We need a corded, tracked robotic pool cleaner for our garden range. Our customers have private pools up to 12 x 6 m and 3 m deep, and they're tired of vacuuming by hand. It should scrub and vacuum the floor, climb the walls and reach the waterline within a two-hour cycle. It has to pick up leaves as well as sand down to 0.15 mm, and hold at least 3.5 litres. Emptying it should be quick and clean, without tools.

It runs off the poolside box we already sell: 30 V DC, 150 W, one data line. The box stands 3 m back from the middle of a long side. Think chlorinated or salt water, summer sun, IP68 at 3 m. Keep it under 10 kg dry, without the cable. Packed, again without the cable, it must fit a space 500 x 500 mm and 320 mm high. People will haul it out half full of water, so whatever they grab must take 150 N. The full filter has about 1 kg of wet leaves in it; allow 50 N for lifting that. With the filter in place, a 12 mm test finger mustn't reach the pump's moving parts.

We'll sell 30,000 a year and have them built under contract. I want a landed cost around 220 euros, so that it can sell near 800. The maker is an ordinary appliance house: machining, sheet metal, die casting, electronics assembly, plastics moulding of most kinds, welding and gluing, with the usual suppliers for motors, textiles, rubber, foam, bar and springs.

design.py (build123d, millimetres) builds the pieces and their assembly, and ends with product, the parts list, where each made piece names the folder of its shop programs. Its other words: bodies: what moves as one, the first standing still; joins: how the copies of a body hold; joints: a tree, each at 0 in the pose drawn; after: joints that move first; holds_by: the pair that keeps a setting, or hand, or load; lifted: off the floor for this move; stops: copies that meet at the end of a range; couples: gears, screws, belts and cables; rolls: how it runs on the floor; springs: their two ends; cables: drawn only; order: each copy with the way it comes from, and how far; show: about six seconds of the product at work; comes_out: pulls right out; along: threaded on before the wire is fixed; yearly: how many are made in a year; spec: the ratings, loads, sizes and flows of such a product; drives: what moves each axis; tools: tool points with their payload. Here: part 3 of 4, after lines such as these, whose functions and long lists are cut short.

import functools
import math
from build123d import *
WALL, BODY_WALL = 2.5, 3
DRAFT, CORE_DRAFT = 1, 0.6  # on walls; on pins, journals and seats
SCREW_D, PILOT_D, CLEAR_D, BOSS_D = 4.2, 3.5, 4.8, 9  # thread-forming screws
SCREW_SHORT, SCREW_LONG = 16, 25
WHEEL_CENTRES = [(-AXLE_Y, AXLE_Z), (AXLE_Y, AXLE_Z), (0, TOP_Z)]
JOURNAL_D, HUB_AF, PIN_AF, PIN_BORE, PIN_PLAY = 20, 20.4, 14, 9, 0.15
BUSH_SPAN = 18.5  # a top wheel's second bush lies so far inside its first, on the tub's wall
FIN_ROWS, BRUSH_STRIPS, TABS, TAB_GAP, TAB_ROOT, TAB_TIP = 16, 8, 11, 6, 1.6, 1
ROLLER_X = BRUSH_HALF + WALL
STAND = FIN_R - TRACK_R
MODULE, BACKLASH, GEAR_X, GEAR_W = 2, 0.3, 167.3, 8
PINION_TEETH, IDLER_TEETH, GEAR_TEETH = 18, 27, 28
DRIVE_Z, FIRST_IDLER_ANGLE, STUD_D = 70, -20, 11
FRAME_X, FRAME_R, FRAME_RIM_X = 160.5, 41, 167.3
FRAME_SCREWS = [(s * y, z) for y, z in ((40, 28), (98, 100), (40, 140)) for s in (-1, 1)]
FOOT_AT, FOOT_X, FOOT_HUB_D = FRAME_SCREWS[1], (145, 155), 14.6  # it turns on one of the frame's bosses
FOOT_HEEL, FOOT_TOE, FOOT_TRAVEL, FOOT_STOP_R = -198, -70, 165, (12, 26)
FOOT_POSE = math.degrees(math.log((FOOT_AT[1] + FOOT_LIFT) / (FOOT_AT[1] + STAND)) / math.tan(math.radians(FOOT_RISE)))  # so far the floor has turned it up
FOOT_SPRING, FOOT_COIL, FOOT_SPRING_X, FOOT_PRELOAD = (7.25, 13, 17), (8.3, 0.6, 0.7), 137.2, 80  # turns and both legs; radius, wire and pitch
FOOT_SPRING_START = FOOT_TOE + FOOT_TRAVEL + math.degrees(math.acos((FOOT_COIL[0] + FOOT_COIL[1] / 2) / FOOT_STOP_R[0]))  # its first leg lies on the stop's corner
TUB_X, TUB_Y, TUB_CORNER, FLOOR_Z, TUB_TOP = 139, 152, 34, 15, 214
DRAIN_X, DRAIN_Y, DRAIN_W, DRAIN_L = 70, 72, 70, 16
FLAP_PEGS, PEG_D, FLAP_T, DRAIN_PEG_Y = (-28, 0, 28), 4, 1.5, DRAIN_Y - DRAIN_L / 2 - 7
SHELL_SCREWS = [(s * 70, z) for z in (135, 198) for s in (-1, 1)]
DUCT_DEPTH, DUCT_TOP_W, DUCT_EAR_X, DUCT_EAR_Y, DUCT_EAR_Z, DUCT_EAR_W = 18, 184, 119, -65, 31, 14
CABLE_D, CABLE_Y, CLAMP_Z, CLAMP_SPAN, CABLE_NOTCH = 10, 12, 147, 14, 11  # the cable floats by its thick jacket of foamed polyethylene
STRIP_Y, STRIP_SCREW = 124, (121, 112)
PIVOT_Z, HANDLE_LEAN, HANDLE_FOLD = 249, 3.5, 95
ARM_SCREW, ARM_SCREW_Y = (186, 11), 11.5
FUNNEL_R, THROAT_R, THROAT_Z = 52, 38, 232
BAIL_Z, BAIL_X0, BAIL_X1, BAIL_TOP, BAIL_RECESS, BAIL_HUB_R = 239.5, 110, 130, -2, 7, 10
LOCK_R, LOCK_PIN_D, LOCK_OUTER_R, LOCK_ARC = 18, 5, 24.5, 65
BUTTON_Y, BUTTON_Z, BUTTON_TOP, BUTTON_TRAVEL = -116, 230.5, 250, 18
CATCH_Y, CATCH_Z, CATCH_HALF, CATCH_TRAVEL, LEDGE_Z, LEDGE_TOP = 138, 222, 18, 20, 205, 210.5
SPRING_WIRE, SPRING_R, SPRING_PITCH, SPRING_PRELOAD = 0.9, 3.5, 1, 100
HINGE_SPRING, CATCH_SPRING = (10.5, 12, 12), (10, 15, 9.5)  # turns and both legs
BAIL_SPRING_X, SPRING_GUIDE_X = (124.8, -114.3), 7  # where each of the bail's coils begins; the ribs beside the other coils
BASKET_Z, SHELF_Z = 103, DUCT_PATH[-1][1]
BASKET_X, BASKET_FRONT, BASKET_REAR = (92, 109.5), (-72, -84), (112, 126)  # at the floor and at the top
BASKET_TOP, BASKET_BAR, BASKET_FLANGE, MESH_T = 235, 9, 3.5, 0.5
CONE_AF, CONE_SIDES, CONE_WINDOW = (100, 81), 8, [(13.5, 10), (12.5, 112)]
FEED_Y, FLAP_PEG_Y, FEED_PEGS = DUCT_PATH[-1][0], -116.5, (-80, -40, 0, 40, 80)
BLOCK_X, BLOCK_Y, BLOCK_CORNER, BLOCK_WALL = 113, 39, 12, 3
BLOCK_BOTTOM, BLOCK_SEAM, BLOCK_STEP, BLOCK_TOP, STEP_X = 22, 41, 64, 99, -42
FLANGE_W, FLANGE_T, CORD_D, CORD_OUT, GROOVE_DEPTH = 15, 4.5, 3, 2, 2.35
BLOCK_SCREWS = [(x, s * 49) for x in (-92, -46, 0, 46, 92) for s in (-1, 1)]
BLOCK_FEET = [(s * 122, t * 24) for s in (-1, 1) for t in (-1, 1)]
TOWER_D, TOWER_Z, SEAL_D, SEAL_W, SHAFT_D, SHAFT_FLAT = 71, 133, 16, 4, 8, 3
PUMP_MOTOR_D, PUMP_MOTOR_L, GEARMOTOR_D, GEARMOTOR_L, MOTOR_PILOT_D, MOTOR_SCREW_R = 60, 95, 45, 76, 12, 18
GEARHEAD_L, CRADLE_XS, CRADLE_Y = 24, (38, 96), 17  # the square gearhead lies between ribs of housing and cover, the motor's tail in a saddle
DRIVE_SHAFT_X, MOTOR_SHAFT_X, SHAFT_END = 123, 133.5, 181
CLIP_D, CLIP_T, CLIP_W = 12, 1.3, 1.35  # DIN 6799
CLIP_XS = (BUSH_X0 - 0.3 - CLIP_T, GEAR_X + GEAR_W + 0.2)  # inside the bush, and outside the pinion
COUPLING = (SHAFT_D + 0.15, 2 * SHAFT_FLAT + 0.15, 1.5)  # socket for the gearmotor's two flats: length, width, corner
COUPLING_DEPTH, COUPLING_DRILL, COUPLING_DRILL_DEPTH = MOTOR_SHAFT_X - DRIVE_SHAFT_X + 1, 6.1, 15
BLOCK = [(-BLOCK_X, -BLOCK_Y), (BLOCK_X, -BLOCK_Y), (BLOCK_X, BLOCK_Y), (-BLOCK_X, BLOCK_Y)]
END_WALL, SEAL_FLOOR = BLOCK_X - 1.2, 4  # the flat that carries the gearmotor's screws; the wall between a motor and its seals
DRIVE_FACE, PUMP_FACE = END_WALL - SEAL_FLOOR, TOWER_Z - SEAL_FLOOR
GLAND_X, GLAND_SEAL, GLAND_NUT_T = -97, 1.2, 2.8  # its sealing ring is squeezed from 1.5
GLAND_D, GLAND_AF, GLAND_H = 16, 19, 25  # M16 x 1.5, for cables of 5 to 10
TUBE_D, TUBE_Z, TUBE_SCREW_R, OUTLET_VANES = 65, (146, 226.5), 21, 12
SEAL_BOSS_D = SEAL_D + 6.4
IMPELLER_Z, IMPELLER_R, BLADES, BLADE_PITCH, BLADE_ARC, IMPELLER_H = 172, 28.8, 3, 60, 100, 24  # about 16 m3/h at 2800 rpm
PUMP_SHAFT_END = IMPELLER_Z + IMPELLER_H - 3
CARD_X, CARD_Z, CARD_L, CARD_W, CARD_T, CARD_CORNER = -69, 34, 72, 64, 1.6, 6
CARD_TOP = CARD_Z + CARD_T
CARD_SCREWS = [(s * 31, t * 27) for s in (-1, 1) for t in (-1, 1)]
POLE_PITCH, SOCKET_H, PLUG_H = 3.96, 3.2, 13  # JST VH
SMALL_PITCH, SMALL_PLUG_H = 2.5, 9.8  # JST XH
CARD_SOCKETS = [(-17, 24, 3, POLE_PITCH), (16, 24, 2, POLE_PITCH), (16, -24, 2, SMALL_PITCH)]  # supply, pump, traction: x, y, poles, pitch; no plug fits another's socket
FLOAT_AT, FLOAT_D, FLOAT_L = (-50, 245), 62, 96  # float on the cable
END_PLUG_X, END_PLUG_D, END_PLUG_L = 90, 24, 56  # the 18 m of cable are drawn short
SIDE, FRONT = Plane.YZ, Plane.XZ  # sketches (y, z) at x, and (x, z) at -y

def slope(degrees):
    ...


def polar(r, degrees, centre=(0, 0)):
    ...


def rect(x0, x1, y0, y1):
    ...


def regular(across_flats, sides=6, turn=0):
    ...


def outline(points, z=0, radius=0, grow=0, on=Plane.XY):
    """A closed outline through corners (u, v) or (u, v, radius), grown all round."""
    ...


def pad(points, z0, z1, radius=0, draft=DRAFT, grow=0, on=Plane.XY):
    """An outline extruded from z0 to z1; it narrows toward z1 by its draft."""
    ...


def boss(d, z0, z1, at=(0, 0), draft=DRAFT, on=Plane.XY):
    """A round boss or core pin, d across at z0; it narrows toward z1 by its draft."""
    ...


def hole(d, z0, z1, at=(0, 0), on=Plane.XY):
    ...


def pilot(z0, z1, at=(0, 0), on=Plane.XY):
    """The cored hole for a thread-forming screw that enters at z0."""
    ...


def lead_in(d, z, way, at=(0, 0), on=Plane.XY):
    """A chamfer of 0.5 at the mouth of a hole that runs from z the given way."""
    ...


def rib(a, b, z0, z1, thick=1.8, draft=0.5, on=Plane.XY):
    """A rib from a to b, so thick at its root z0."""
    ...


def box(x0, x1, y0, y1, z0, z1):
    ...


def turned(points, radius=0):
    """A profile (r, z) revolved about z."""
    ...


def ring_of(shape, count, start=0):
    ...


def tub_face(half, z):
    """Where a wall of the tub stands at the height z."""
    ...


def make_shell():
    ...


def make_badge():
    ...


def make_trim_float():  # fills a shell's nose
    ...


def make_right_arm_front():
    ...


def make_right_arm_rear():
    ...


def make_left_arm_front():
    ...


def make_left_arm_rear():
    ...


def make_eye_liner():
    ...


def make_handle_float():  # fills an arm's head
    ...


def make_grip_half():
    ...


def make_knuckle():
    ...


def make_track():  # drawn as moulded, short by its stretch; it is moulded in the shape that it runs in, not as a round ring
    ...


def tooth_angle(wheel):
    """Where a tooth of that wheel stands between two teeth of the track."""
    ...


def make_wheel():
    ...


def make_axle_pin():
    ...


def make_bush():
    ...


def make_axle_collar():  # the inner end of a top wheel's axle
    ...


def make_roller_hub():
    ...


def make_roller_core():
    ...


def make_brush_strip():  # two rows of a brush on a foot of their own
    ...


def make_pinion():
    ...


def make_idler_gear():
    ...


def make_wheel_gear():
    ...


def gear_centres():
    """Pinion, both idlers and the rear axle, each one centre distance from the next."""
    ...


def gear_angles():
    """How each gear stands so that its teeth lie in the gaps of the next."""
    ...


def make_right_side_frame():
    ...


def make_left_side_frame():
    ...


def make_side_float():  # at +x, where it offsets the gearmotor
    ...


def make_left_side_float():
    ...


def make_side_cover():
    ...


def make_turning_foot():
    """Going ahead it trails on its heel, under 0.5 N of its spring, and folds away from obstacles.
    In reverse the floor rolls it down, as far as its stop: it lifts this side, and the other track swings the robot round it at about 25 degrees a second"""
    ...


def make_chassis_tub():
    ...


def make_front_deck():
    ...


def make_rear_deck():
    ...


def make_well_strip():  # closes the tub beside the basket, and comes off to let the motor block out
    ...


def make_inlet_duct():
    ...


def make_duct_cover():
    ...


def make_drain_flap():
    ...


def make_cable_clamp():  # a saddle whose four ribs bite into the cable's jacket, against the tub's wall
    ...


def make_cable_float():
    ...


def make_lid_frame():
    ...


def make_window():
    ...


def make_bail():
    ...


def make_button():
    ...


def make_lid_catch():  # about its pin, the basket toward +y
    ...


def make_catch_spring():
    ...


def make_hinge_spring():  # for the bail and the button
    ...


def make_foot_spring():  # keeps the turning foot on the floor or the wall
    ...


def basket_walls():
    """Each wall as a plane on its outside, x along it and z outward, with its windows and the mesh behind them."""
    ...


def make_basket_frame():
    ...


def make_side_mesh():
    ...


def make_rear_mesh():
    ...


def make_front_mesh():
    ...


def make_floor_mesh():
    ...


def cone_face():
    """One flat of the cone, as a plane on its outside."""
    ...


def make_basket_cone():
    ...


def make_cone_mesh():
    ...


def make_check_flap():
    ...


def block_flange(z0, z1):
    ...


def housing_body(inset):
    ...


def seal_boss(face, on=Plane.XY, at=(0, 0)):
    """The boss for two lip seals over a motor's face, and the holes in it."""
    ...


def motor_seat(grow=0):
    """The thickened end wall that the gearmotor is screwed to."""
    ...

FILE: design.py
def make_block_housing():
    drive_boss, drive_holes = seal_boss(DRIVE_FACE, SIDE, (0, DRIVE_Z))
    pump_boss, pump_holes = seal_boss(PUMP_FACE)
    tube_screws, motor_screws = [(s * TUBE_SCREW_R, 0) for s in (-1, 1)], [(s * MOTOR_SCREW_R, DRIVE_Z) for s in (-1, 1)]
    flange = BLOCK_SEAM + FLANGE_T
    with BuildPart() as housing:
        add([housing_body(0), block_flange(BLOCK_SEAM, flange)])
        # screw bosses on the flange, each tied to the wall
        add([boss(BOSS_D, BLOCK_SEAM + 1, BLOCK_SEAM + 15.5, at) for at in BLOCK_SCREWS])
        add([rib((x, y * 0.75), (x, y), BLOCK_SEAM + 1, BLOCK_SEAM + 14) for x, y in BLOCK_SCREWS])
        add(housing_body(BLOCK_WALL), mode=Mode.SUBTRACT)
        # seat for the gearmotor, with a round pad at each screw, and the bosses for the seals and the pump tube
        add([motor_seat(), *[hole(8, DRIVE_FACE, END_WALL, at, SIDE) for at in motor_screws]])
        add([hole(10, END_WALL, BLOCK_X + 1, at, SIDE) for at in motor_screws], mode=Mode.SUBTRACT)
        add(pad([(END_WALL, flange - 1), (BLOCK_X + FLANGE_W - 0.5, flange - 1), (BLOCK_X + FLANGE_W - 0.5, flange), (END_WALL, flange + 0.3)], -12, 12, draft=0, on=FRONT))  # draft for the slide
        add([drive_boss, pump_boss, *[boss(BOSS_D, TOWER_Z - 1, TUBE_Z[0], at) for at in tube_screws]])
        # four feet under the pump tube's legs; two ribs on the gearhead's top take its torque off the screws
        add(ring_of(rib((23, 0), (31, 0), TOWER_Z - 1, TUBE_Z[0], 2.2), 4, 45))
        add([rib((DRIVE_FACE - GEARHEAD_L + 2, s * CRADLE_Y), (DRIVE_FACE + 1, s * CRADLE_Y), BLOCK_TOP - 1, DRIVE_Z + GEARMOTOR_D / 2, 2.2) for s in (-1, 1)])
        add(drive_holes + pump_holes, mode=Mode.SUBTRACT)
        add([pilot(BLOCK_SEAM - 1, BLOCK_SEAM + 13, at) for at in BLOCK_SCREWS] + [pilot(TUBE_Z[0] + 1, TOWER_Z - 1.4, at) for at in tube_screws], mode=Mode.SUBTRACT)
        add([hole(CLEAR_D, BLOCK_SEAM - 1, BLOCK_SEAM + 6, at) for at in BLOCK_FEET] + [hole(GLAND_D + 0.2, BLOCK_STEP - 5, BLOCK_STEP + 1, (GLAND_X, 0))], mode=Mode.SUBTRACT)
    return housing.part


def cover_tray(inset):
    over = 8 if inset else 0
    return pad(BLOCK, BLOCK_SEAM + over, BLOCK_BOTTOM + inset, BLOCK_CORNER, grow=over * slope(DRAFT) - inset - 2.5)


def make_block_cover():
    floor = BLOCK_BOTTOM + BLOCK_WALL
    with BuildPart() as cover:
        add([cover_tray(0), block_flange(BLOCK_SEAM, BLOCK_SEAM - FLANGE_T)])
        # spigot in the housing
        add(pad(BLOCK, BLOCK_SEAM - 1, BLOCK_SEAM + 3, BLOCK_CORNER, grow=-BLOCK_WALL - 0.2))
        add(cover_tray(BLOCK_WALL), mode=Mode.SUBTRACT)
        # groove for the O-ring
        add(pad(BLOCK, BLOCK_SEAM + 1, BLOCK_SEAM - GROOVE_DEPTH, BLOCK_CORNER, 2, CORD_OUT + 2.1) - pad(BLOCK, BLOCK_SEAM + 1, BLOCK_SEAM - GROOVE_DEPTH, BLOCK_CORNER, -2, CORD_OUT - 2.1), mode=Mode.SUBTRACT)
        # cradle under the gearhead, saddle under the motor's tail, and four ribs round the pump motor's tail
        tail, head = CRADLE_XS
        add([rib((head - 9, s * CRADLE_Y), (head + 9, s * CRADLE_Y), floor - 1, DRIVE_Z - GEARMOTOR_D / 2, 2.2) for s in (-1, 1)] + [rib((head, -CRADLE_Y), (head, CRADLE_Y), floor - 1, BLOCK_SEAM + 3, 2.2)])
        add(rib((tail, -CRADLE_Y), (tail, CRADLE_Y), floor - 1, DRIVE_Z - 17, 2.2) - hole(GEARMOTOR_D + 0.4, tail - 2, tail + 2, (0, DRIVE_Z), SIDE))
        end = PUMP_FACE - PUMP_MOTOR_L
        add(ring_of(rib((22, 0), (38, 0), floor - 1, end + 8, 2.2) - boss(PUMP_MOTOR_D + 0.4, end - 0.3, end + 9, draft=-3), 4, 45))
        # two cups locate the block on the tub's bosses, at the drive shaft's end
        under = BLOCK_SEAM - FLANGE_T
        add([boss(BOSS_D + 2.7, under, under - 2.5, at) - boss(BOSS_D + 0.2, under, under - 3, at, -6) for at in BLOCK_FEET if at[0] > 0])
        # bosses for the card
        add([boss(6.5, CARD_Z, floor - 1, (CARD_X + x, y), -DRAFT) for x, y in CARD_SCREWS])
        add([boss(2.4, CARD_Z + 1, floor, (CARD_X + x, y), CORE_DRAFT) for x, y in CARD_SCREWS], mode=Mode.SUBTRACT)
        add([hole(CLEAR_D, BLOCK_SEAM - 6, BLOCK_SEAM + 1, at) for at in BLOCK_SCREWS + BLOCK_FEET], mode=Mode.SUBTRACT)
    return cover.part


def make_block_seal():
    path = outline(BLOCK, 0, BLOCK_CORNER, CORD_OUT)
    with BuildPart() as ring:
        sweep(Face(Plane(path @ 0, z_dir=path % 0) * Wire.make_circle(CORD_D / 2)), path)
    return ring.part


def motor_case(d, length, band):
    """A motor from its face at z = 0 down, with a pilot, two tapped holes and its brush cap."""
    with BuildPart() as case:
        with BuildSketch(FRONT):
            Polygon((SHAFT_D / 2 + 0.05, 2), (MOTOR_PILOT_D / 2, 2), (MOTOR_PILOT_D / 2, 0), (d / 2, 0), (d / 2, -band), (d / 2 - 1, -band), (d / 2 - 1, 10 - length), (d / 2, 10 - length),
                    (d / 2, 2 - length), (d / 2 - 2, -length), (0, -length), (0, 6 - length), (SHAFT_D / 2 + 0.05, 6 - length), align=None)
        revolve(axis=Axis.Z)
        with Locations([(0, s * MOTOR_SCREW_R) for s in (-1, 1)]):
            Hole(2, 8)
    return case.part


def make_pump_motor():
    return motor_case(PUMP_MOTOR_D, PUMP_MOTOR_L, 12)


def make_traction_motor():
    half = GEARMOTOR_D / 2
    with BuildPart() as case:
        add(motor_case(GEARMOTOR_D, GEARMOTOR_L, GEARHEAD_L))
        add(pad(rect(-half, half, -half, half), 0, -GEARHEAD_L, 4, 0) - hole(GEARMOTOR_D - 3, 1, -GEARHEAD_L - 1))  # square gearhead
    return case.part


def motor_shaft(inside, length, flat, sides=(1,), tapped=0):
    with BuildPart() as shaft:
        add(hole(SHAFT_D, -inside, length))
        chamfer(shaft.faces().sort_by(Axis.Z)[-1].edges(), 0.4)
        add([box(s * SHAFT_FLAT, s * 5, -5, 5, length - flat, length + 1) for s in sides], mode=Mode.SUBTRACT)
        if tapped:
            add(hole(4, length - tapped, length + 1), mode=Mode.SUBTRACT)
    return shaft.part


def make_pump_motor_shaft():
    return motor_shaft(PUMP_MOTOR_L - 6.1, PUMP_SHAFT_END - PUMP_FACE, IMPELLER_H - 2, tapped=10)


def make_traction_motor_shaft():
    return motor_shaft(GEARMOTOR_L - 6.1, MOTOR_SHAFT_X - DRIVE_FACE, MOTOR_SHAFT_X - DRIVE_SHAFT_X, (1, -1))


def make_lip_seal():
    with BuildPart() as seal:
        with BuildSketch(FRONT):
            Polygon((SHAFT_D / 2 + 0.8, 0), (SEAL_D / 2, 0), (SEAL_D / 2, SEAL_W), (SEAL_D / 2 - 1.2, SEAL_W), (SEAL_D / 2 - 1.2, 1.2), (SHAFT_D / 2 + 1.6, 1.2), (SHAFT_D / 2 + 1.4, SEAL_W - 0.4), (SHAFT_D / 2, SEAL_W - 1), align=None)
        revolve(axis=Axis.Z)
    return seal.part


def make_drive_shaft():
    """Hexagon bar with a socket for the gearmotor's two flats. It floats on them, and follows the pinion's bush up to 0.6 out of line; two clips hold it in that bush."""
    with BuildPart() as shaft:
        with BuildSketch(Plane.XY.offset(DRIVE_SHAFT_X)):
            RegularPolygon(PIN_AF / 2, 6, major_radius=False)
        extrude(amount=SHAFT_END - DRIVE_SHAFT_X)
        with BuildSketch(FRONT):
            for x in CLIP_XS:
                Polygon(*rect(CLIP_D / 2, 10, x, x + CLIP_W), align=None)
            Polygon((PIN_AF / 2 - 0.5, SHAFT_END), (PIN_AF / 2 + 1.5, SHAFT_END - 2), (PIN_AF / 2 + 1.5, SHAFT_END), align=None)
        revolve(axis=Axis.Z, mode=Mode.SUBTRACT)
        add([hole(COUPLING_DRILL, DRIVE_SHAFT_X, DRIVE_SHAFT_X + COUPLING_DRILL_DEPTH), lead_in(COUPLING_DRILL, DRIVE_SHAFT_X, 1)], mode=Mode.SUBTRACT)
        with BuildSketch(Plane.XY.offset(DRIVE_SHAFT_X)):
            RectangleRounded(*COUPLING)
        extrude(amount=COUPLING_DEPTH, mode=Mode.SUBTRACT)
    return shaft.part


def guide_key(grow=0):
    """The lug that keeps the flow guide from turning in the tube."""
    return pad(rect(TUBE_D / 2 - 3 - 5 * grow, TUBE_D / 2 + 5 * grow, -2, 2), TUBE_Z[1] + 1, TUBE_Z[1] - 3 - grow, grow=grow).rotate(Axis.Z, 45)


def make_pump_tube():
    low, high = TUBE_Z
    with BuildPart() as tube:
        add(boss(TUBE_D + 0.6, high, low, draft=0.7))
        add(boss(TUBE_D - 4.4, high + 1, low + WALL, draft=0.7), mode=Mode.SUBTRACT)
        # spigot that centres it on the seal's boss
        add(boss(SEAL_BOSS_D + 3.8, low + 1, TOWER_Z + 2) - boss(SEAL_BOSS_D - 0.35, low, TOWER_Z + 1, draft=-DRAFT))
        add(lead_in(SEAL_BOSS_D + 0.05, TOWER_Z + 2, 1), mode=Mode.SUBTRACT)
        # four intake windows below the impeller
        add(ring_of(pad(rect(-18, 18, low + 4, IMPELLER_Z - 3), 40, 15, 3, 0, on=SIDE), 4), mode=Mode.SUBTRACT)
        add([guide_key(0.2), hole(SEAL_D + 4, low - 1, low + 4), *[hole(CLEAR_D, low - 1, low + 4, (s * TUBE_SCREW_R, 0)) for s in (-1, 1)]], mode=Mode.SUBTRACT)
    return tube.part


def make_flow_guide():
    seat, top, r = TUBE_Z[1], THROAT_Z - 0.5, TUBE_D / 2
    with BuildPart() as guide:
        # ring with a flange, and a keyed spigot in the tube
        add(turned([(r - 4.2, seat - 7), (r - 2.6, seat - 7), (r - 2.25, seat - 6), (r - 2.17, seat), (r + 4.5, seat), (r + 4.5, seat + 2), (r + 0.3, seat + 2.2), (r + 0.2, top - 0.8), (r - 0.5, top),
                    (r - 1.9, top), (r - 2.2, seat + 3), (r - 4, seat + 0.5)]))
        add(guide_key())
        # hub and vanes
        add(turned([(0, top), (4.5, top, 2), (5.5, seat - 7), (3.4, seat - 7), (2.6, top - WALL), (0, top - WALL)]))
        add(ring_of(rib((4.3, 0), (r - 3, 0), seat - 7, seat + 1.5, 1.9) + rib((3.8, 0), (r - 1, 0), seat + 1.5, top - 1, 1.75), OUTLET_VANES))
    return guide.part


def blade_face(inner, outer, past=0, drop=0):
    """A strip of the impeller's screw surface, left-handed."""
    turn = BLADE_ARC + 2 * past
    rails = [Edge.make_spline([(*polar(r, past - turn * k / 8), IMPELLER_Z + 2 - drop + BLADE_PITCH * (turn * k / 8 - past) / 360) for k in range(9)], parameters=list(range(9))) for r in (inner, outer)]
    return Face.make_surface_from_curves(*rails)


def under_blades(inner, outer):
    """All that lies below the middle of the blades."""
    return ring_of(Solid.extrude(blade_face(inner, outer, past=3, drop=-1.4), (0, 0, -30)), BLADES)


def make_impeller():
    top = IMPELLER_Z + IMPELLER_H
    with BuildPart() as impeller:
        add(boss(SHAFT_D + 6, IMPELLER_Z, top, draft=CORE_DRAFT))
        fillet(impeller.faces().sort_by(Axis.Z)[-1].edges(), 2)
        add([boss(SHAFT_D + 6.3, IMPELLER_Z, top, draft=-CORE_DRAFT) & under for under in under_blades(SHAFT_D / 2 + 1, SHAFT_D)])  # the draft turns round under each blade
        add(ring_of(Solid.extrude(blade_face(SHAFT_D / 2 + 2, IMPELLER_R), (0, 0, 2.8)), BLADES))
        flat = pad(rect(SHAFT_FLAT + 0.02, 6, -6, 6), top - 2, IMPELLER_Z - 2, draft=CORE_DRAFT)
        add([boss(SHAFT_D + 0.05, PUMP_SHAFT_END, IMPELLER_Z - 1, draft=-CORE_DRAFT) - flat, hole(4.4, IMPELLER_Z, top + 1)], mode=Mode.SUBTRACT)
    return impeller.part


def make_circuit_card():
    with BuildPart() as card:
        with BuildSketch():
            RectangleRounded(CARD_L, CARD_W, CARD_CORNER)
            with Locations(CARD_SCREWS):
                Circle(1.6, mode=Mode.SUBTRACT)
            for x, y, poles, pitch in CARD_SOCKETS:
                with Locations([(x + offset, y) for offset in pole_places(poles, pitch)]):
                    Circle(0.85 if pitch == POLE_PITCH else 0.5, mode=Mode.SUBTRACT)
        extrude(amount=CARD_T)
    return card.part


# ---- Bought parts
def pan_screw(d, length, head_d, head_h, tip):
    with BuildPart() as screw:
        add(turned([(0, -length), (d / 2 - tip[0], -length), (d / 2, tip[1] - length), (d / 2, 0), (head_d / 2, 0), (head_d / 2, head_h * 0.55), (head_d * 0.32, head_h), (0, head_h)]))
        add([pad(rect(-a, a, -b, b), head_h, head_h * 0.4, draft=8) for a, b in ((head_d * 0.26, 0.5), (0.5, head_d * 0.26))], mode=Mode.SUBTRACT)
    return screw.part


def make_screw():
    return pan_screw(SCREW_D, SCREW_SHORT, 8, 3.5, (1.7, 3.4))


def make_long_screw():
    return pan_screw(SCREW_D, SCREW_LONG, 8, 3.5, (1.7, 3.4))


def make_card_screw():
    return pan_screw(2.9, 9.5, 5.5, 2.4, (1.15, 2.3))


def make_motor_screw():
    return pan_screw(4, 10, 8, 3.1, (0.45, 0.5))


def washer(bore, outside, thick):
    with BuildPart() as ring:
        with BuildSketch():
            Circle(outside / 2)
            Circle(bore / 2, mode=Mode.SUBTRACT)
        extrude(amount=thick)
    return ring.part


def make_sealing_washer():
    return washer(4.1, 9, 1)


def make_gear_washer():
    return washer(4.3, 15, 1)


def make_gland_seal():
    return washer(GLAND_D, 20, 1.5)


def make_push_on_ring():
    bite = PEG_D / 2 - 0.06
    with BuildPart() as ring:
        add(turned([(bite, 1.05), (3.6, 0), (5.75, 0), (5.75, 0.2), (3.6, 0.25), (bite, 1.3)]))
        add(ring_of(box(1, 3.5, -0.2, 0.2, -1, 2), 6), mode=Mode.SUBTRACT)
    return ring.part


def make_pinion_clip():
    with BuildPart() as clip:
        with BuildSketch():
            Circle(11.5)
            Circle(CLIP_D / 2, mode=Mode.SUBTRACT)
            with Locations((6, 0)):
                Rectangle(12, 10.2, mode=Mode.SUBTRACT)
        extrude(amount=CLIP_T)
    return clip.part


def knurled_pin(d, length, knurl):
    """Between the two heights the knurl's crests stand 0.25 over the diameter; only its grooves are drawn"""
    with BuildPart() as pin:
        add(hole(d, 0, length))
        chamfer(pin.edges().filter_by(GeomType.CIRCLE), d / 10)
        add(ring_of(pad([(d / 2 - 0.15, 0), (d / 2 + 0.15, -0.3), (d / 2 + 0.15, 0.3)], *knurl, draft=0), 12), mode=Mode.SUBTRACT)
    return pin.part


def make_lock_pin():
    return knurled_pin(LOCK_PIN_D, 40, (19, 27))


def make_bail_pin():
    return knurled_pin(4, 26, (23.2, 25.5))


def make_button_pin():
    return knurled_pin(3, 70, (62, 65))


def make_catch_pin():
    return knurled_pin(3, 42, (39.3, 41.6))


def make_cable_gland():
    with BuildPart() as gland:
        add(turned([(0, -8), (GLAND_D / 2, -8), (GLAND_D / 2, 1), (7.6, 1), (7.6, 5.5), (10.6, 5.5), (10.6, 19.5), (7.6, GLAND_H), (0, GLAND_H)]))
        add(pad(regular(GLAND_AF), 0, 3.5, draft=0))
        add(hole(CABLE_D, -9, GLAND_H + 1), mode=Mode.SUBTRACT)
    return gland.part


def make_cable_plug():
    r = END_PLUG_D / 2
    with BuildPart() as housing:
        add(turned([(0, 30), (CABLE_D / 2, 30), (CABLE_D / 2, 0), (CABLE_D / 2 + 1.5, 0), (CABLE_D / 2 + 3, 15), (9.5, 19), (9.5, 36), (r, 37), (r, 50), (8, 50), (8, END_PLUG_L), (6.5, END_PLUG_L), (6.5, 46), (0, 46)]))
        add([hole(2, 45, END_PLUG_L - 2, polar(3.2, 120 * k)) for k in range(3)])
    return housing.part


def make_gland_nut():
    with BuildPart() as nut:
        add(pad(regular(GLAND_AF), 0, GLAND_NUT_T, draft=0))
        add(hole(GLAND_D, -1, 7), mode=Mode.SUBTRACT)
    return nut.part


def socket(poles):
    """A header with its latch wall."""
    half = poles * POLE_PITCH / 2
    with BuildPart() as header:
        add([box(-half, half, -4, 4.5, 0, SOCKET_H), box(1 - half, half - 1, 3, 4.5, SOCKET_H, 9.4)])
        add([box(x - 0.57, x + 0.57, -0.57, 0.57, SOCKET_H, 10.9) for x in pole_places(poles)])
    return header.part


def plug(poles):
    half = poles * POLE_PITCH / 2
    with BuildPart() as housing:
        add(box(-half, half, -3.6, 2.9, SOCKET_H, SOCKET_H + PLUG_H))
        add([box(x - 0.57, x + 0.57, -0.57, 0.57, SOCKET_H, 11) for x in pole_places(poles)], mode=Mode.SUBTRACT)
    return housing.part


def pole_places(poles, pitch=POLE_PITCH):
    return [(k - (poles - 1) / 2) * pitch for k in range(poles)]


def make_supply_socket():
    return socket(3)


def make_motor_socket():
    return socket(2)


def make_supply_plug():
    return plug(3)


def make_motor_plug():
    return plug(2)


def make_traction_socket():
    with BuildPart() as header:
        add(box(-3.7, 3.7, -3.4, 2.35, 0, 7))
        add(box(-2.9, 2.9, -2.65, 1.6, 2, 8), mode=Mode.SUBTRACT)
        add([box(x - 0.32, x + 0.32, -0.32, 0.32, 2, 6.5) for x in pole_places(2, SMALL_PITCH)])
    return header.part


def make_traction_plug():
    with BuildPart() as housing:
        add(box(-2.9, 2.9, -2.65, 1.6, 2, SMALL_PLUG_H))
        add([box(x - 0.32, x + 0.32, -0.32, 0.32, 2, 6.6) for x in pole_places(2, SMALL_PITCH)], mode=Mode.SUBTRACT)
    return housing.part


# ---- Places
def facing(point, way):
    """A screw's head, or a piece's z, faces that way."""
    return Location(Plane(point, z_dir=way))


def on_axle(centre, angle=0, side=1):
    """A round piece on an axle across the robot, at +x or at -x."""
    return Pos(0, *centre) * Location(SIDE) * Rot(0, 0, angle) * Rot(90 - 90 * side, 0, 0)


TURNED = Rot(0, 0, 180)
BODY = Pos(0, 0, STAND)
HANDLE = BODY * Pos(0, 0, PIVOT_Z) * Rot(-HANDLE_LEAN, 0, 0)
HINGE_SPRINGS = [*[(x, 0, BAIL_Z) for x in BAIL_SPRING_X], (5, BUTTON_Y, BUTTON_Z)]
WHEELS = [(k, side) for k in range(3) for side in (1, -1)]

if __name__ == "__main__":
    both, arms = ([place, place * TURNED] for place in (BODY, HANDLE))
    wheel_at = [BODY * on_axle(WHEEL_CENTRES[k], tooth_angle(k), side) for k, side in WHEELS]
    hub_at = [BODY * on_axle(WHEEL_CENTRES[k], tooth_angle(k) + 60 * (1 - k), side) for k, side in WHEELS[:4]]
    roller_at = hub_at[::2]
    gear_at = [BODY * on_axle(centre, angle) for centre, angle in zip(gear_centres(), gear_angles())]
    drive_at = BODY * on_axle((0, DRIVE_Z))
    catch_at = [turn * Pos(0, -CATCH_Y, CATCH_Z) for turn in both]
    socket_at = [BODY * Pos(CARD_X + x, y, CARD_TOP) for x, y, *_ in CARD_SOCKETS]
    walls = {name: BODY * Location(plane) * Pos(0, 0, -WALL - MESH_T) for name, (plane, _, _) in basket_walls().items()}
    right_wall = basket_walls()["side"][0]
    left_wall = Plane((-BASKET_X[0], 0, BASKET_Z), (0, 1, 0), (right_wall.z_dir.X, 0, -right_wall.z_dir.Z))
    motor_screws = [((END_WALL, s * MOTOR_SCREW_R, DRIVE_Z), (1, 0, 0)) for s in (-1, 1)] + [((0, s * MOTOR_SCREW_R, TOWER_Z), (0, 0, 1)) for s in (-1, 1)]
    shell, trim_float, side_cover, track, wheel, axle_pin, bush = make_shell(), make_trim_float(), make_side_cover(), make_track(), make_wheel(), make_axle_pin(), make_bush()
    collar, hub, core, strip, idler, flap, seal = make_axle_collar(), make_roller_hub(), make_roller_core(), make_brush_strip(), make_idler_gear(), make_drain_flap(), make_lip_seal()
    liner, handle_float, grip, knuckle, catch, catch_spring = make_eye_liner(), make_handle_float(), make_grip_half(), make_knuckle(), make_lid_catch(), make_catch_spring()
    side_mesh, cone_mesh, screw, long_screw, motor_screw, card_screw = make_side_mesh(), make_cone_mesh(), make_screw(), make_long_screw(), make_motor_screw(), make_card_screw()
    sealing_washer, gear_washer, lock_pin, bail_pin, catch_pin = make_sealing_washer(), make_gear_washer(), make_lock_pin(), make_bail_pin(), make_catch_pin()
    hinge_spring, ring, well_strip, clip = make_hinge_spring(), make_push_on_ring(), make_well_strip(), make_pinion_clip()
    assembly = Compound(children=[
        BODY * make_chassis_tub(),  # Chassis tub-1
        BODY * make_front_deck(),  # Front deck-1
        BODY * make_rear_deck(),  # Rear deck-1
        *[turn * well_strip for turn in both],  # Well strip
        BODY * make_right_side_frame(),  # Right side frame-1
        BODY * make_left_side_frame(),  # Left side frame-1
        *[turn * shell for turn in both],  # Shell
        *[turn * trim_float for turn in both],  # Trim float
        BODY * make_badge(),  # Badge-1
        *[turn * side_cover for turn in both],  # Side cover
        BODY * make_side_float(),  # Side float-1
        BODY * TURNED * make_left_side_float(),  # Left side float-1
        BODY * make_inlet_duct(),  # Inlet duct-1
        BODY * make_duct_cover(),  # Duct cover-1
        *[BODY * Pos(s * DRAIN_X, DRAIN_PEG_Y, FLOOR_Z - FLAP_T) * flap for s in (1, -1)],  # Drain flap
        *[BODY * facing((s * DRAIN_X + x, DRAIN_PEG_Y, FLOOR_Z - FLAP_T), (0, 0, -1)) * ring for s in (1, -1) for x in FLAP_PEGS],  # Push-on ring
        BODY * on_axle(FOOT_AT, FOOT_POSE) * make_turning_foot(),  # Turning foot-1
        BODY * on_axle(FOOT_AT, FOOT_SPRING_START) * Pos(0, 0, FOOT_SPRING_X) * make_foot_spring(),  # Foot spring-1
        BODY * Pos(BODY_WALL - tub_face(TUB_X, CLAMP_Z), CABLE_Y, CLAMP_Z) * Rot(0, -DRAFT, 0) * Location(SIDE) * make_cable_clamp(),  # Cable clamp-1
        Pos(*FLOAT_AT, FLOAT_D / 2) * Rot(0, 90, 0) * make_cable_float(),  # Cable float-1
        Pos(END_PLUG_X, FLOAT_AT[1], END_PLUG_D / 2) * Rot(0, 90, 0) * make_cable_plug(),  # Cable plug-1
        *[turn * track for turn in both],  # Track
        *[place * wheel for place in wheel_at],  # Wheel
        *[place * axle_pin for place in wheel_at],  # Axle pin
        *[place * bush for place in [*wheel_at, drive_at, *[top * Pos(0, 0, -BUSH_SPAN) for top in wheel_at[4:]]]],  # Bush
        *[place * collar for place in wheel_at[4:]],  # Axle collar
        *[place * hub for place in hub_at],  # Roller hub
        *[place * core for place in roller_at],  # Roller core
        *[place * Rot(0, 0, 360 * k / BRUSH_STRIPS) * strip for place in roller_at for k in range(BRUSH_STRIPS)],  # Brush strip
        gear_at[0] * make_pinion(),  # Pinion-1
        *[place * idler for place in gear_at[1:3]],  # Idler gear
        gear_at[3] * make_wheel_gear(),  # Wheel gear-1
        gear_at[0] * make_drive_shaft(),  # Drive shaft-1
        *[gear_at[0] * Pos(0, 0, x) * Rot(0, 0, -90 - gear_angles()[0]) * clip for x in CLIP_XS],  # Pinion clip
        *[place * Pos(0, 0, GEAR_X + GEAR_W + 0.3) * gear_washer for place in gear_at[1:3]],  # Gear washer
        BODY * make_block_housing(),  # Block housing-1
        BODY * make_block_cover(),  # Block cover-1
        BODY * Pos(0, 0, BLOCK_SEAM - GROOVE_DEPTH / 2) * make_block_seal(),  # Block O-ring-1
        drive_at * Pos(0, 0, DRIVE_FACE) * Rot(0, 0, 90) * make_traction_motor(),  # Traction motor-1
        gear_at[0] * Pos(0, 0, DRIVE_FACE) * Rot(0, 0, 90) * make_traction_motor_shaft(),  # Traction motor shaft-1
        BODY * Pos(0, 0, PUMP_FACE) * make_pump_motor(),  # Pump motor-1
        BODY * Pos(0, 0, PUMP_FACE) * make_pump_motor_shaft(),  # Pump motor shaft-1
        *[place * Pos(0, 0, k * SEAL_W) * seal for place in (drive_at * Pos(0, 0, END_WALL), BODY * Pos(0, 0, TOWER_Z)) for k in range(2)],  # Lip seal
        *[BODY * facing(*place) * sealing_washer for place in motor_screws],  # Sealing washer
        *[BODY * facing(*place) * Pos(0, 0, 1) * motor_screw for place in motor_screws],  # Motor screw
        BODY * Pos(0, 0, IMPELLER_Z + IMPELLER_H) * motor_screw,  # Motor screw-5
        BODY * Pos(GLAND_X, 0, BLOCK_STEP + GLAND_SEAL) * make_cable_gland(),  # Cable gland-1
        BODY * Pos(GLAND_X, 0, BLOCK_STEP + (GLAND_SEAL - 1.5) / 2) * make_gland_seal(),  # Gland seal-1
        BODY * Pos(GLAND_X, 0, BLOCK_STEP - BLOCK_WALL - GLAND_NUT_T) * make_gland_nut(),  # Gland nut-1
        BODY * Pos(CARD_X, 0, CARD_Z) * make_circuit_card(),  # Circuit card-1
        *[BODY * Pos(CARD_X + x, y, CARD_TOP) * card_screw for x, y in CARD_SCREWS],  # Card screw
        socket_at[0] * make_supply_socket(),  # Supply socket-1
        socket_at[0] * make_supply_plug(),  # Supply plug-1
        socket_at[1] * make_motor_socket(),  # Motor socket-1
        socket_at[1] * make_motor_plug(),  # Motor plug-1
        socket_at[2] * make_traction_socket(),  # Traction socket-1
        socket_at[2] * make_traction_plug(),  # Traction plug-1
        BODY * make_pump_tube(),  # Pump tube-1
        BODY * make_impeller(),  # Impeller-1
        BODY * make_flow_guide(),  # Flow guide-1
        HANDLE * make_right_arm_front(),  # Right arm front-1
        HANDLE * make_right_arm_rear(),  # Right arm rear-1
        HANDLE * make_left_arm_front(),  # Left arm front-1
        HANDLE * make_left_arm_rear(),  # Left arm rear-1
        *[place * liner for place in arms],  # Eye liner
        *[place * handle_float for place in arms],  # Handle float
        *[place * grip for place in arms],  # Grip half
        *[place * knuckle for place in arms],  # Knuckle
        *[turn * facing((FRAME_X + WALL, 0, BAIL_Z - LOCK_R), (-1, 0, 0)) * lock_pin for turn in both],  # Lock pin
        BODY * make_basket_frame(),  # Basket frame-1
        BODY * make_basket_cone(),  # Basket cone-1
        walls["side"] * side_mesh,  # Side mesh-1
        BODY * Location(left_wall) * Pos(0, 0, WALL) * side_mesh,  # Side mesh-2
        walls["rear"] * make_rear_mesh(),  # Rear mesh-1
        walls["front"] * make_front_mesh(),  # Front mesh-1
        BODY * Pos(0, 0, BASKET_Z + WALL) * make_floor_mesh(),  # Floor mesh-1
        *[BODY * Rot(0, 0, 360 * (k + 0.5) / CONE_SIDES) * Location(cone_face()) * cone_mesh for k in range(CONE_SIDES)],  # Cone mesh
        BODY * Pos(0, FLAP_PEG_Y, SHELF_Z + WALL) * make_check_flap(),  # Check flap-1
        *[BODY * Pos(x, FLAP_PEG_Y, SHELF_Z + WALL + FLAP_T) * ring for x in FEED_PEGS],  # Push-on ring
        BODY * make_lid_frame(),  # Lid frame-1
        BODY * make_window(),  # Window-1
        BODY * make_bail(),  # Bail-1
        BODY * make_button(),  # Button-1
        *[place * catch for place in catch_at],  # Lid catch
        *[turn * facing((BAIL_X0 - 3, 0, BAIL_Z), (1, 0, 0)) * bail_pin for turn in both],  # Bail pin
        BODY * facing((-35, BUTTON_Y, BUTTON_Z), (1, 0, 0)) * make_button_pin(),  # Button pin-1
        *[place * facing((-21, 0, 0), (1, 0, 0)) * catch_pin for place in catch_at],  # Catch pin
        *[BODY * Location(Plane(at, (0, 0, 1), (-1, 0, 0))) * hinge_spring for at in HINGE_SPRINGS],  # Hinge spring
        *[place * Pos(-5, 0, 0) * Location(SIDE) * catch_spring for place in catch_at],  # Catch spring
        *[BODY * facing((*at, BLOCK_SEAM - FLANGE_T), (0, 0, -1)) * screw for at in BLOCK_SCREWS],  # Screw

        *[BODY * Pos(s * TUBE_SCREW_R, 0, TUBE_Z[0] + WALL) * screw for s in (1, -1)],  # Screw
        *[turn * facing((x, BODY_WALL + 0.1 - tub_face(TUB_Y, z), z), (0, 1, 0)) * screw for turn in both for x, z in SHELL_SCREWS],  # Screw
        *[BODY * Pos(s * DUCT_EAR_X, DUCT_EAR_Y, DUCT_EAR_Z + WALL) * screw for s in (1, -1)],  # Screw
        *[BODY * Pos(-tub_face(TUB_X, CLAMP_Z), CABLE_Y + s * CLAMP_SPAN, CLAMP_Z - 0.05) * Rot(0, -DRAFT, 0) * facing((0, 0, 0), (-1, 0, 0)) * screw for s in (1, -1)],  # Screw
        *[BODY * facing((s * (FRAME_X + WALL), *at), (s, 0, 0)) * screw for s in (1, -1) for at in FRAME_SCREWS],  # Screw
        *[place * Pos(0, 0, GEAR_X + GEAR_W + 1.3) * screw for place in gear_at[1:3]],  # Screw
        *[turn * Pos(STRIP_SCREW[0], s * STRIP_SCREW[1], TUB_TOP) * screw for turn in both for s in (1, -1)],  # Screw
        *[place * Pos(0, 0, ROLLER_X + WALL) * screw for place in wheel_at],  # Screw
        *[BODY * Pos(*at, BLOCK_SEAM + FLANGE_T) * long_screw for at in BLOCK_FEET],  # Long screw
        *[HANDLE * facing((s * ARM_SCREW[0], -ARM_SCREW_Y, ARM_SCREW[1]), (0, -1, 0)) * long_screw for s in (1, -1)],  # Long screw
    ])


def copies(name, first, last=None):
    return [f"{name}-{k}" for k in (range(first, last + 1) if last else range(1, first + 1))]


def made(name, material, finish, **more):
    return name, {"folder": name.lower().replace(" ", "_"), "material": material, "finish": finish, **more}


def put(names, way=None, travel=60, **more):
    return {"put": [names] if isinstance(names, str) else names, **({"from": way, "travel": travel} if way else {}), **more}


def spot(x, y, z):
    """A point of the body, as it stands on the floor."""
    return [x, y, z + STAND]


def axle(name, centre, x=0):
    return {"name": name, "type": "hinge", "on": "frame", "moves": name, "at": spot(x, *centre), "axis": [1, 0, 0]}


def tapped(places, depth, z=0):
    return [{"male": False, "d": 4, "pitch": 0.7, "from": [x, y, z], "to": [x, y, z - depth]} for x, y in places]


def plug_poles(k):
    x, y, *poles = CARD_SOCKETS[k]
    return [(CARD_X + x + offset, y) for offset in pole_places(*poles)]


def foot_leg(turns, length):
    """The tip of a leg of the foot's spring."""
    angle = FOOT_SPRING_START + 360 * turns
    return spot(FOOT_SPRING_X + turns * FOOT_COIL[2], *polar(length, angle + 90, polar(FOOT_COIL[0], angle, FOOT_AT)))


def lead(*points):
    return [["frame", spot(*at), list(way)] for at, way in points]


BLUE, BLACK, GREY = "#23478f plastic", "#141414 plastic", "#b4b6b9 plastic"
UP, DOWN, RIGHT, LEFT, AHEAD, BEHIND = [0, 0, 1], [0, 0, -1], [1, 0, 0], [-1, 0, 0], [0, -1, 0], [0, 1, 0]
HANDLE_AHEAD, HANDLE_BEHIND = ([0, *polar(s, -HANDLE_LEAN)] for s in (-1, 1))
TRACTION_MOTOR = "brushed DC gear motor 24 V 25 W, 50:1, 70 rpm, 1.9 N m, with ball bearings, two flats on its shaft and suppression capacitors"
PUMP_MOTOR = "brushless DC motor 24 to 32 V 80 W, 2800 rpm, 0.27 N m, with ball bearings and a built-in driver: supply limited to 3.7 A, thermal cut-out"
MOTOR_HOLES = tapped([(0, s * MOTOR_SCREW_R) for s in (-1, 1)], 8)
MESHES = [*copies("Side mesh", 2), "Rear mesh-1", "Front mesh-1", "Floor mesh-1"]
ARMS = [f"{side} arm {half}-1" for side in ("Right", "Left") for half in ("front", "rear")]
BRUSHES = [copies("Brush strip", BRUSH_STRIPS * k + 1, BRUSH_STRIPS * (k + 1)) for k in range(2)]
FRAMES, DECKS = ["Right side frame-1", "Left side frame-1"], ["Front deck-1", "Rear deck-1"]
SOCKETS, PLUGS = ([f"{use} {part}-1" for use in ("Supply", "Motor", "Traction")] for part in ("socket", "plug"))
OPENED = {"handle": HANDLE_FOLD - HANDLE_LEAN, "button": BUTTON_TRAVEL, "bail": 90}
LIFT, CORE_D, LEAD_D = 160, 2.1, 1.6  # cores of 1 mm2, leads of 0.33
FOOT_RANGE = [round(-FOOT_POSE, 1), round(FOOT_TRAVEL - FOOT_POSE, 1)]
PLUG_TOP = CARD_TOP + SOCKET_H + PLUG_H
CLAMP_X = BODY_WALL + CABLE_D / 2 - tub_face(TUB_X, CLAMP_Z)

product = {
    "name": "Tracked robotic pool cleaner",
    "yearly": 30000,
    "pieces": dict([
        made("Chassis tub", "ASA", BLACK), made("Right side frame", "ASA", BLACK), made("Left side frame", "ASA", BLACK),
        made("Front deck", "ASA", BLACK), made("Rear deck", "ASA", BLACK), made("Well strip", "ASA", BLACK), *[made(name, "foam", "#d8d8d0 plastic") for name in ("Side float", "Left side float")],
        made("Shell", "ASA", BLUE), made("Badge", "ASA", "#c9ced6 plastic"), made("Side cover", "ASA", GREY), made("Trim float", "foam", "#d8d8d0 plastic"),
        made("Inlet duct", "PP", BLACK), made("Duct cover", "PP", BLACK), made("Drain flap", "rubber EPDM", "black rubber"),
        made("Turning foot", "TPU", "black rubber"), made("Cable clamp", "PP-GF30", BLACK), made("Cable float", "foam", BLACK),
        made("Track", "TPU", "black rubber"), made("Wheel", "acetal (POM)", BLACK), made("Axle pin", "acetal (POM)", BLACK), made("Bush", "HDPE", "white plastic"),
        made("Axle collar", "acetal (POM)", BLACK), made("Roller hub", "acetal (POM)", BLACK), made("Roller core", "ABS", "grey plastic"), made("Brush strip", "TPE", "#8e9193 plastic"),
        made("Pinion", "acetal (POM)", "white plastic"), made("Idler gear", "acetal (POM)", "white plastic"), made("Wheel gear", "acetal (POM)", "white plastic"),
        made("Drive shaft", "stainless steel 316", "stainless steel"),
        made("Block housing", "PP-GF30", BLACK), made("Block cover", "PP-GF30", BLACK), made("Circuit card", "FR4", "green"),
        made("Pump tube", "PP", BLACK), made("Impeller", "PP-GF30", "#d9d4b8 plastic"), made("Flow guide", "PP", "#8e9193 plastic"),
        *[made(arm[:-2], "ASA", BLUE) for arm in ARMS], made("Eye liner", "ASA", BLUE), made("Grip half", "ASA", BLUE), made("Handle float", "foam", "#d8d8d0 plastic"), made("Knuckle", "acetal (POM)", BLACK),
        made("Basket frame", "PP", BLACK), made("Basket cone", "PP", BLACK), made("Check flap", "rubber EPDM", "black rubber"),
        *[made(f"{name} mesh", "fabric", "white") for name in ("Side", "Rear", "Front", "Floor", "Cone")],  # polyester, 100 micron
        made("Lid frame", "ASA", BLUE), made("Window", "PC", "clear"), made("Bail", "PP-GF30", "#223a86 plastic"), made("Button", "acetal (POM)", "#f0dc1e plastic"), made("Lid catch", "acetal (POM)", BLACK),
        *[made(f"{name} spring", "stainless spring steel 301", "stainless steel") for name in ("Hinge", "Catch", "Foot")],
        ("Traction motor", {"bought": TRACTION_MOTOR, "material": "steel", "finish": "zinc steel", "grams": 660, "threads": MOTOR_HOLES}),
        ("Traction motor shaft", {"bought": TRACTION_MOTOR, "material": "stainless steel 316", "finish": "stainless steel", "grams": 38}),
        ("Pump motor", {"bought": PUMP_MOTOR, "material": "steel", "finish": "zinc steel", "grams": 1200, "threads": MOTOR_HOLES}),
        ("Pump motor shaft", {"bought": PUMP_MOTOR, "material": "stainless steel 316", "finish": "stainless steel", "grams": 57, "threads": tapped([(0, 0)], 10, PUMP_SHAFT_END - PUMP_FACE)}),
        ("Lip seal", {"bought": "radial shaft seal 8 x 16 x 4, NBR, stainless spring", "material": "rubber NBR", "finish": "black rubber", "grams": 1}),
        ("Block O-ring", {"bought": "O-ring 185 x 3 EPDM", "material": "rubber EPDM", "finish": "black rubber", "grams": 5}),
        ("Sealing washer", {"bought": "bonded sealing washer M4, A4 with EPDM", "material": "stainless steel 316", "finish": "stainless steel", "grams": 0.3}),
        ("Gear washer", {"bought": "mudguard washer 4.3 x 15 x 1, A4", "material": "stainless steel 316", "finish": "stainless steel", "grams": 1.3}),
        *[(name, {"bought": size, "material": "stainless steel 316", "finish": "stainless steel"}) for name, size in (
            ("Screw", f"TAPPING {SCREW_D}x{SCREW_SHORT}"), ("Long screw", f"TAPPING {SCREW_D}x{SCREW_LONG}"), ("Card screw", "TAPPING 2.9x9.5"), ("Motor screw", "ISO7045 M4x10"),
            ("Pinion clip", f"DIN6799 {CLIP_D}"), ("Push-on ring", "push-on retaining clip for a 4 mm peg, 11.5 x 1.3, A4"),
            *[(f"{use} pin", f"knurled hinge pin {size}, A4") for use, size in (("Lock", "5 x 40"), ("Bail", "4 x 26"), ("Button", "3 x 70"), ("Catch", "3 x 42"))])],
        # the motor screws are bought with a patch of thread locker, which their standard name leaves out
        ("Cable gland", {"bought": f"GLAND M{GLAND_D}", "finish": BLACK}),
        ("Gland seal", {"bought": f"flat sealing ring {GLAND_D} x 20 x 1.5 EPDM", "material": "rubber EPDM", "finish": "black rubber", "grams": 0.2}),
        ("Gland nut", {"bought": f"gland lock nut, thread {GLAND_D} x 1.5, {GLAND_AF} across flats, {GLAND_NUT_T} thick, nickel-plated brass", "material": "brass", "finish": "chrome", "grams": 2.7,
                       "threads": [{"male": False, "d": GLAND_D, "pitch": 1.5, "from": [0, 0, 0], "to": [0, 0, GLAND_NUT_T]}]}),
        ("Cable plug", {"bought": "keyed round plug, 3 poles, 10 A, IP68, to the poolside control box", "material": "PA6", "finish": BLACK, "grams": 25}),
        *[(f"{use} {part}", {"bought": f"JST VH connector, {poles} poles, 10 A", "material": "PA6", "finish": "white plastic", "grams": 1}) for use, poles in (("Supply", 3), ("Motor", 2)) for part in ("socket", "plug")],
        *[(f"Traction {part}", {"bought": "JST XH connector, 2 poles, 3 A", "material": "PA6", "finish": "white plastic", "grams": 0.3}) for part in ("socket", "plug")],
    ]),
    "bodies": {
        "frame": ["Chassis tub-1"],
        "front axle": [*copies("Wheel", 2), *copies("Axle pin", 2), *copies("Roller hub", 2), "Roller core-1", *BRUSHES[0], *copies("Screw", 43, 44)],
        "rear axle": [*copies("Wheel", 3, 4), *copies("Axle pin", 3, 4), *copies("Roller hub", 3, 4), "Roller core-2", *BRUSHES[1], *copies("Screw", 45, 46), "Wheel gear-1"],
        "right top wheel": ["Wheel-5", "Axle pin-5", "Axle collar-1", "Screw-47"],
        "left top wheel": ["Wheel-6", "Axle pin-6", "Axle collar-2", "Screw-48"],
        "turning foot": ["Turning foot-1"],
        "first idler": ["Idler gear-1"],
        "second idler": ["Idler gear-2"],
        "traction": ["Traction motor shaft-1", "Drive shaft-1", "Pinion-1", *copies("Pinion clip", 2)],
        "impeller": ["Pump motor shaft-1", "Impeller-1", "Motor screw-5"],
        "handle": [*ARMS, *copies("Eye liner", 2), *copies("Handle float", 2), *copies("Grip half", 2), *copies("Knuckle", 2), *copies("Long screw", 5, 6)],
        "basket": ["Basket frame-1", "Basket cone-1", *MESHES, *copies("Cone mesh", CONE_SIDES), "Check flap-1", *copies("Push-on ring", 7, 11)],
        "lid": ["Lid frame-1", "Window-1", *copies("Bail pin", 2), *copies("Catch pin", 2), *copies("Hinge spring", 3), *copies("Catch spring", 2)],
        "bail": ["Bail-1"],
        "button": ["Button-1", "Button pin-1"],
        "front catch": ["Lid catch-1"],
        "rear catch": ["Lid catch-2"],
    },
    "joins": [
        # every weld is ultrasonic, but for the mesh, which is sealed on with a heated die
        ["Badge-1", "Shell-1", "glue"], ["Side float-1", "Side cover-1", "glue"], ["Left side float-1", "Side cover-2", "glue"], ["Duct cover-1", "Inlet duct-1", "weld"], *[[plate, "Chassis tub-1", "weld"] for plate in DECKS],
        ["Flow guide-1", "Pump tube-1", "press"],  # a light fit, to come off by hand; its key and the basket's cone hold it in use
        *[[flap, "Chassis tub-1", "press"] for flap in copies("Drain flap", 2)], ["Check flap-1", "Basket frame-1", "press"],  # the rubber is stretched over its pegs, and bends open beside them
        *[[ring, peg, "clamp"] for ring, peg in zip(copies("Push-on ring", 11), ["Chassis tub-1"] * 6 + ["Basket frame-1"] * 5)],  # their sprung teeth bite into the pegs
        *[[f"Bush-{k + 1}", FRAMES[k % 2], "press"] for k in range(7)], *[[bush, "Chassis tub-1", "press"] for bush in copies("Bush", 8, 9)],
        *[[f"{name}-{k + 1}", FRAMES[k], how] for k in range(2) for name, how in (("Lock pin", "press"), ("Side cover", "snap"))],
        *[[f"Roller hub-{k + 1}", f"Roller core-{k // 2 + 1}", "press"] for k in range(4)],
        *[[seal, "Block housing-1", "press"] for seal in copies("Lip seal", 4)],
        *[[socket, "Circuit card-1", "solder"] for socket in SOCKETS],
        *[[ARMS[2 * k], other, "weld"] for k in range(2) for other in (ARMS[2 * k + 1], f"Eye liner-{k + 1}")], ["Grip half-1", "Grip half-2", "weld"],
        *[[cloth, "Basket frame-1", "weld"] for cloth in [*MESHES, "Basket cone-1"]], *[[cloth, "Basket cone-1", "weld"] for cloth in copies("Cone mesh", CONE_SIDES)],
        ["Window-1", "Lid frame-1", "weld"], ["Button pin-1", "Button-1", "press"], *[[pin, "Lid frame-1", "press"] for pin in copies("Bail pin", 2) + copies("Catch pin", 2)],
    ],
    "joints": [
        axle("traction", (0, DRIVE_Z), GEAR_X), axle("first idler", gear_centres()[1], GEAR_X), axle("second idler", gear_centres()[2], GEAR_X),
        axle("rear axle", WHEEL_CENTRES[1]), axle("front axle", WHEEL_CENTRES[0]), axle("right top wheel", WHEEL_CENTRES[2], FRAME_X), axle("left top wheel", WHEEL_CENTRES[2], -FRAME_X),
        {**axle("turning foot", FOOT_AT, sum(FOOT_X) / 2), "range": FOOT_RANGE, "holds_by": "load", "lifted": True},  # the floor moves it; down, it lifts this side of the robot
        {"name": "impeller", "type": "hinge", "on": "frame", "moves": "impeller", "at": spot(0, 0, PUMP_FACE), "axis": UP},  # anticlockwise from above, it pumps upward and its drag tightens its screw
        {"name": "handle", "type": "hinge", "on": "frame", "moves": "handle", "at": spot(0, 0, PIVOT_Z), "axis": LEFT, "range": [-HANDLE_LEAN, HANDLE_FOLD - HANDLE_LEAN], "holds_by": "load"},
        {"name": "cartridge", "type": "slide", "on": "frame", "moves": "basket", "at": spot(0, 0, BASKET_Z), "axis": UP, "range": [0, LIFT], "comes_out": True, "holds_by": "hand", "after": OPENED},
        {"name": "lid", "type": "slide", "on": "basket", "moves": "lid", "at": spot(0, 0, THROAT_Z), "axis": UP, "range": [0, 45], "comes_out": True, "holds_by": "hand",
         "after": {**OPENED, "cartridge": LIFT, "front catch": CATCH_TRAVEL, "rear catch": CATCH_TRAVEL}},
        {"name": "bail", "type": "hinge", "on": "lid", "moves": "bail", "at": spot(0, 0, BAIL_Z), "axis": LEFT, "range": [0, 90], "after": {"button": BUTTON_TRAVEL}, "holds_by": ["Button-1", "Bail-1"]},
        {"name": "button", "type": "hinge", "on": "lid", "moves": "button", "at": spot(0, BUTTON_Y, BUTTON_Z), "axis": RIGHT, "range": [0, BUTTON_TRAVEL]},
        *[{"name": name, "type": "hinge", "on": "lid", "moves": name, "at": spot(0, s * CATCH_Y, CATCH_Z), "axis": [s, 0, 0], "range": [0, CATCH_TRAVEL], "after": {**OPENED, "cartridge": LIFT}}
          for name, s in (("front catch", -1), ("rear catch", 1))],
    ],
    "stops": [
        *[{"joint": "turning foot", "at": at, "between": ["Turning foot-1", "Chassis tub-1"]} for at in FOOT_RANGE],
        *[{"joint": "handle", "at": at, "between": ["Knuckle-1", FRAMES[0]]} for at in (-HANDLE_LEAN, HANDLE_FOLD - HANDLE_LEAN)],
        {"joint": "cartridge", "at": 0, "between": ["Basket frame-1", "Chassis tub-1"]}, {"joint": "lid", "at": 0, "between": ["Window-1", "Basket cone-1"]},
        *[{"joint": "bail", "at": at, "between": ["Bail-1", "Lid frame-1"]} for at in (0, 90)],
        *[{"joint": "button", "at": at, "between": ["Button-1", "Lid frame-1"]} for at in (0, BUTTON_TRAVEL)],
        *[stop for name, catch in zip(("front catch", "rear catch"), copies("Lid catch", 2)) for stop in (
            {"joint": name, "at": 0, "between": [catch, "Basket frame-1"]}, {"joint": name, "at": CATCH_TRAVEL, "between": [catch, "Lid frame-1"]})],
    ],
    "couples": [
        {"follows": "first idler", "drive": "traction", "ratio": -PINION_TEETH / IDLER_TEETH, "between": ["Idler gear-1", "Pinion-1"]},
        {"follows": "second idler", "drive": "first idler", "ratio": -1, "between": ["Idler gear-2", "Idler gear-1"]},
        {"follows": "rear axle", "drive": "second idler", "ratio": -IDLER_TEETH / GEAR_TEETH, "between": ["Wheel gear-1", "Idler gear-2"]},
        {"follows": "front axle", "drive": "rear axle", "between": ["Wheel-1", "Wheel-3"], "belt": "Track-1"},
        {"follows": "front axle", "drive": "rear axle", "between": ["Wheel-2", "Wheel-4"], "belt": "Track-2"},
        {"follows": "right top wheel", "drive": "rear axle", "between": ["Wheel-5", "Wheel-3"], "belt": "Track-1"},
        {"follows": "left top wheel", "drive": "rear axle", "between": ["Wheel-6", "Wheel-4"], "belt": "Track-2"},
    ],
    "drives": [
        {"joint": "traction", "by": ["Traction motor-1", "Traction motor shaft-1"], "rated": 1.9, "peak": 3.5, "speed": 420},
        {"joint": "impeller", "by": ["Pump motor-1", "Pump motor shaft-1"], "rated": 0.27, "peak": 0.55, "speed": 16800},
    ],
    "rolls": {"along": AHEAD, "wheels": [["front axle", *BRUSHES[0]], ["rear axle", *BRUSHES[1]]], "driven_by": "rear axle"},
    # both tracks run together: ahead it goes straight; in reverse it turns about its foot, by as much as the card times (90 degrees in about 4 s), and then sets off on the new heading
    "tools": [{"on": "Basket frame-1", "at": spot(0, 70, BASKET_Z + WALL), "payload_kg": 1}],
    "springs": [
        {"copy": "Foot spring-1", "from": ["frame", foot_leg(0, -FOOT_SPRING[1])], "to": ["turning foot", foot_leg(FOOT_SPRING[0], FOOT_SPRING[2])]},
        *[{"copy": f"Hinge spring-{k + 1}", "from": ["lid", spot(x - HINGE_SPRING[0] * SPRING_PITCH, y - HINGE_SPRING[2], z - SPRING_R)], "to": [name, spot(x, y - HINGE_SPRING[1], z + SPRING_R)]}
          for k, (name, (x, y, z)) in enumerate(zip(("bail", "bail", "button"), HINGE_SPRINGS))],
        *[{"copy": f"Catch spring-{k + 1}", "from": ["lid", spot(s * 5, s * (SPRING_R - CATCH_Y), CATCH_Z + CATCH_SPRING[2])], "to": [name, spot(-s * 5, s * (SPRING_R - CATCH_Y), CATCH_Z - CATCH_SPRING[1])]}
          for k, (name, s) in enumerate((("front catch", 1), ("rear catch", -1)))],
    ],
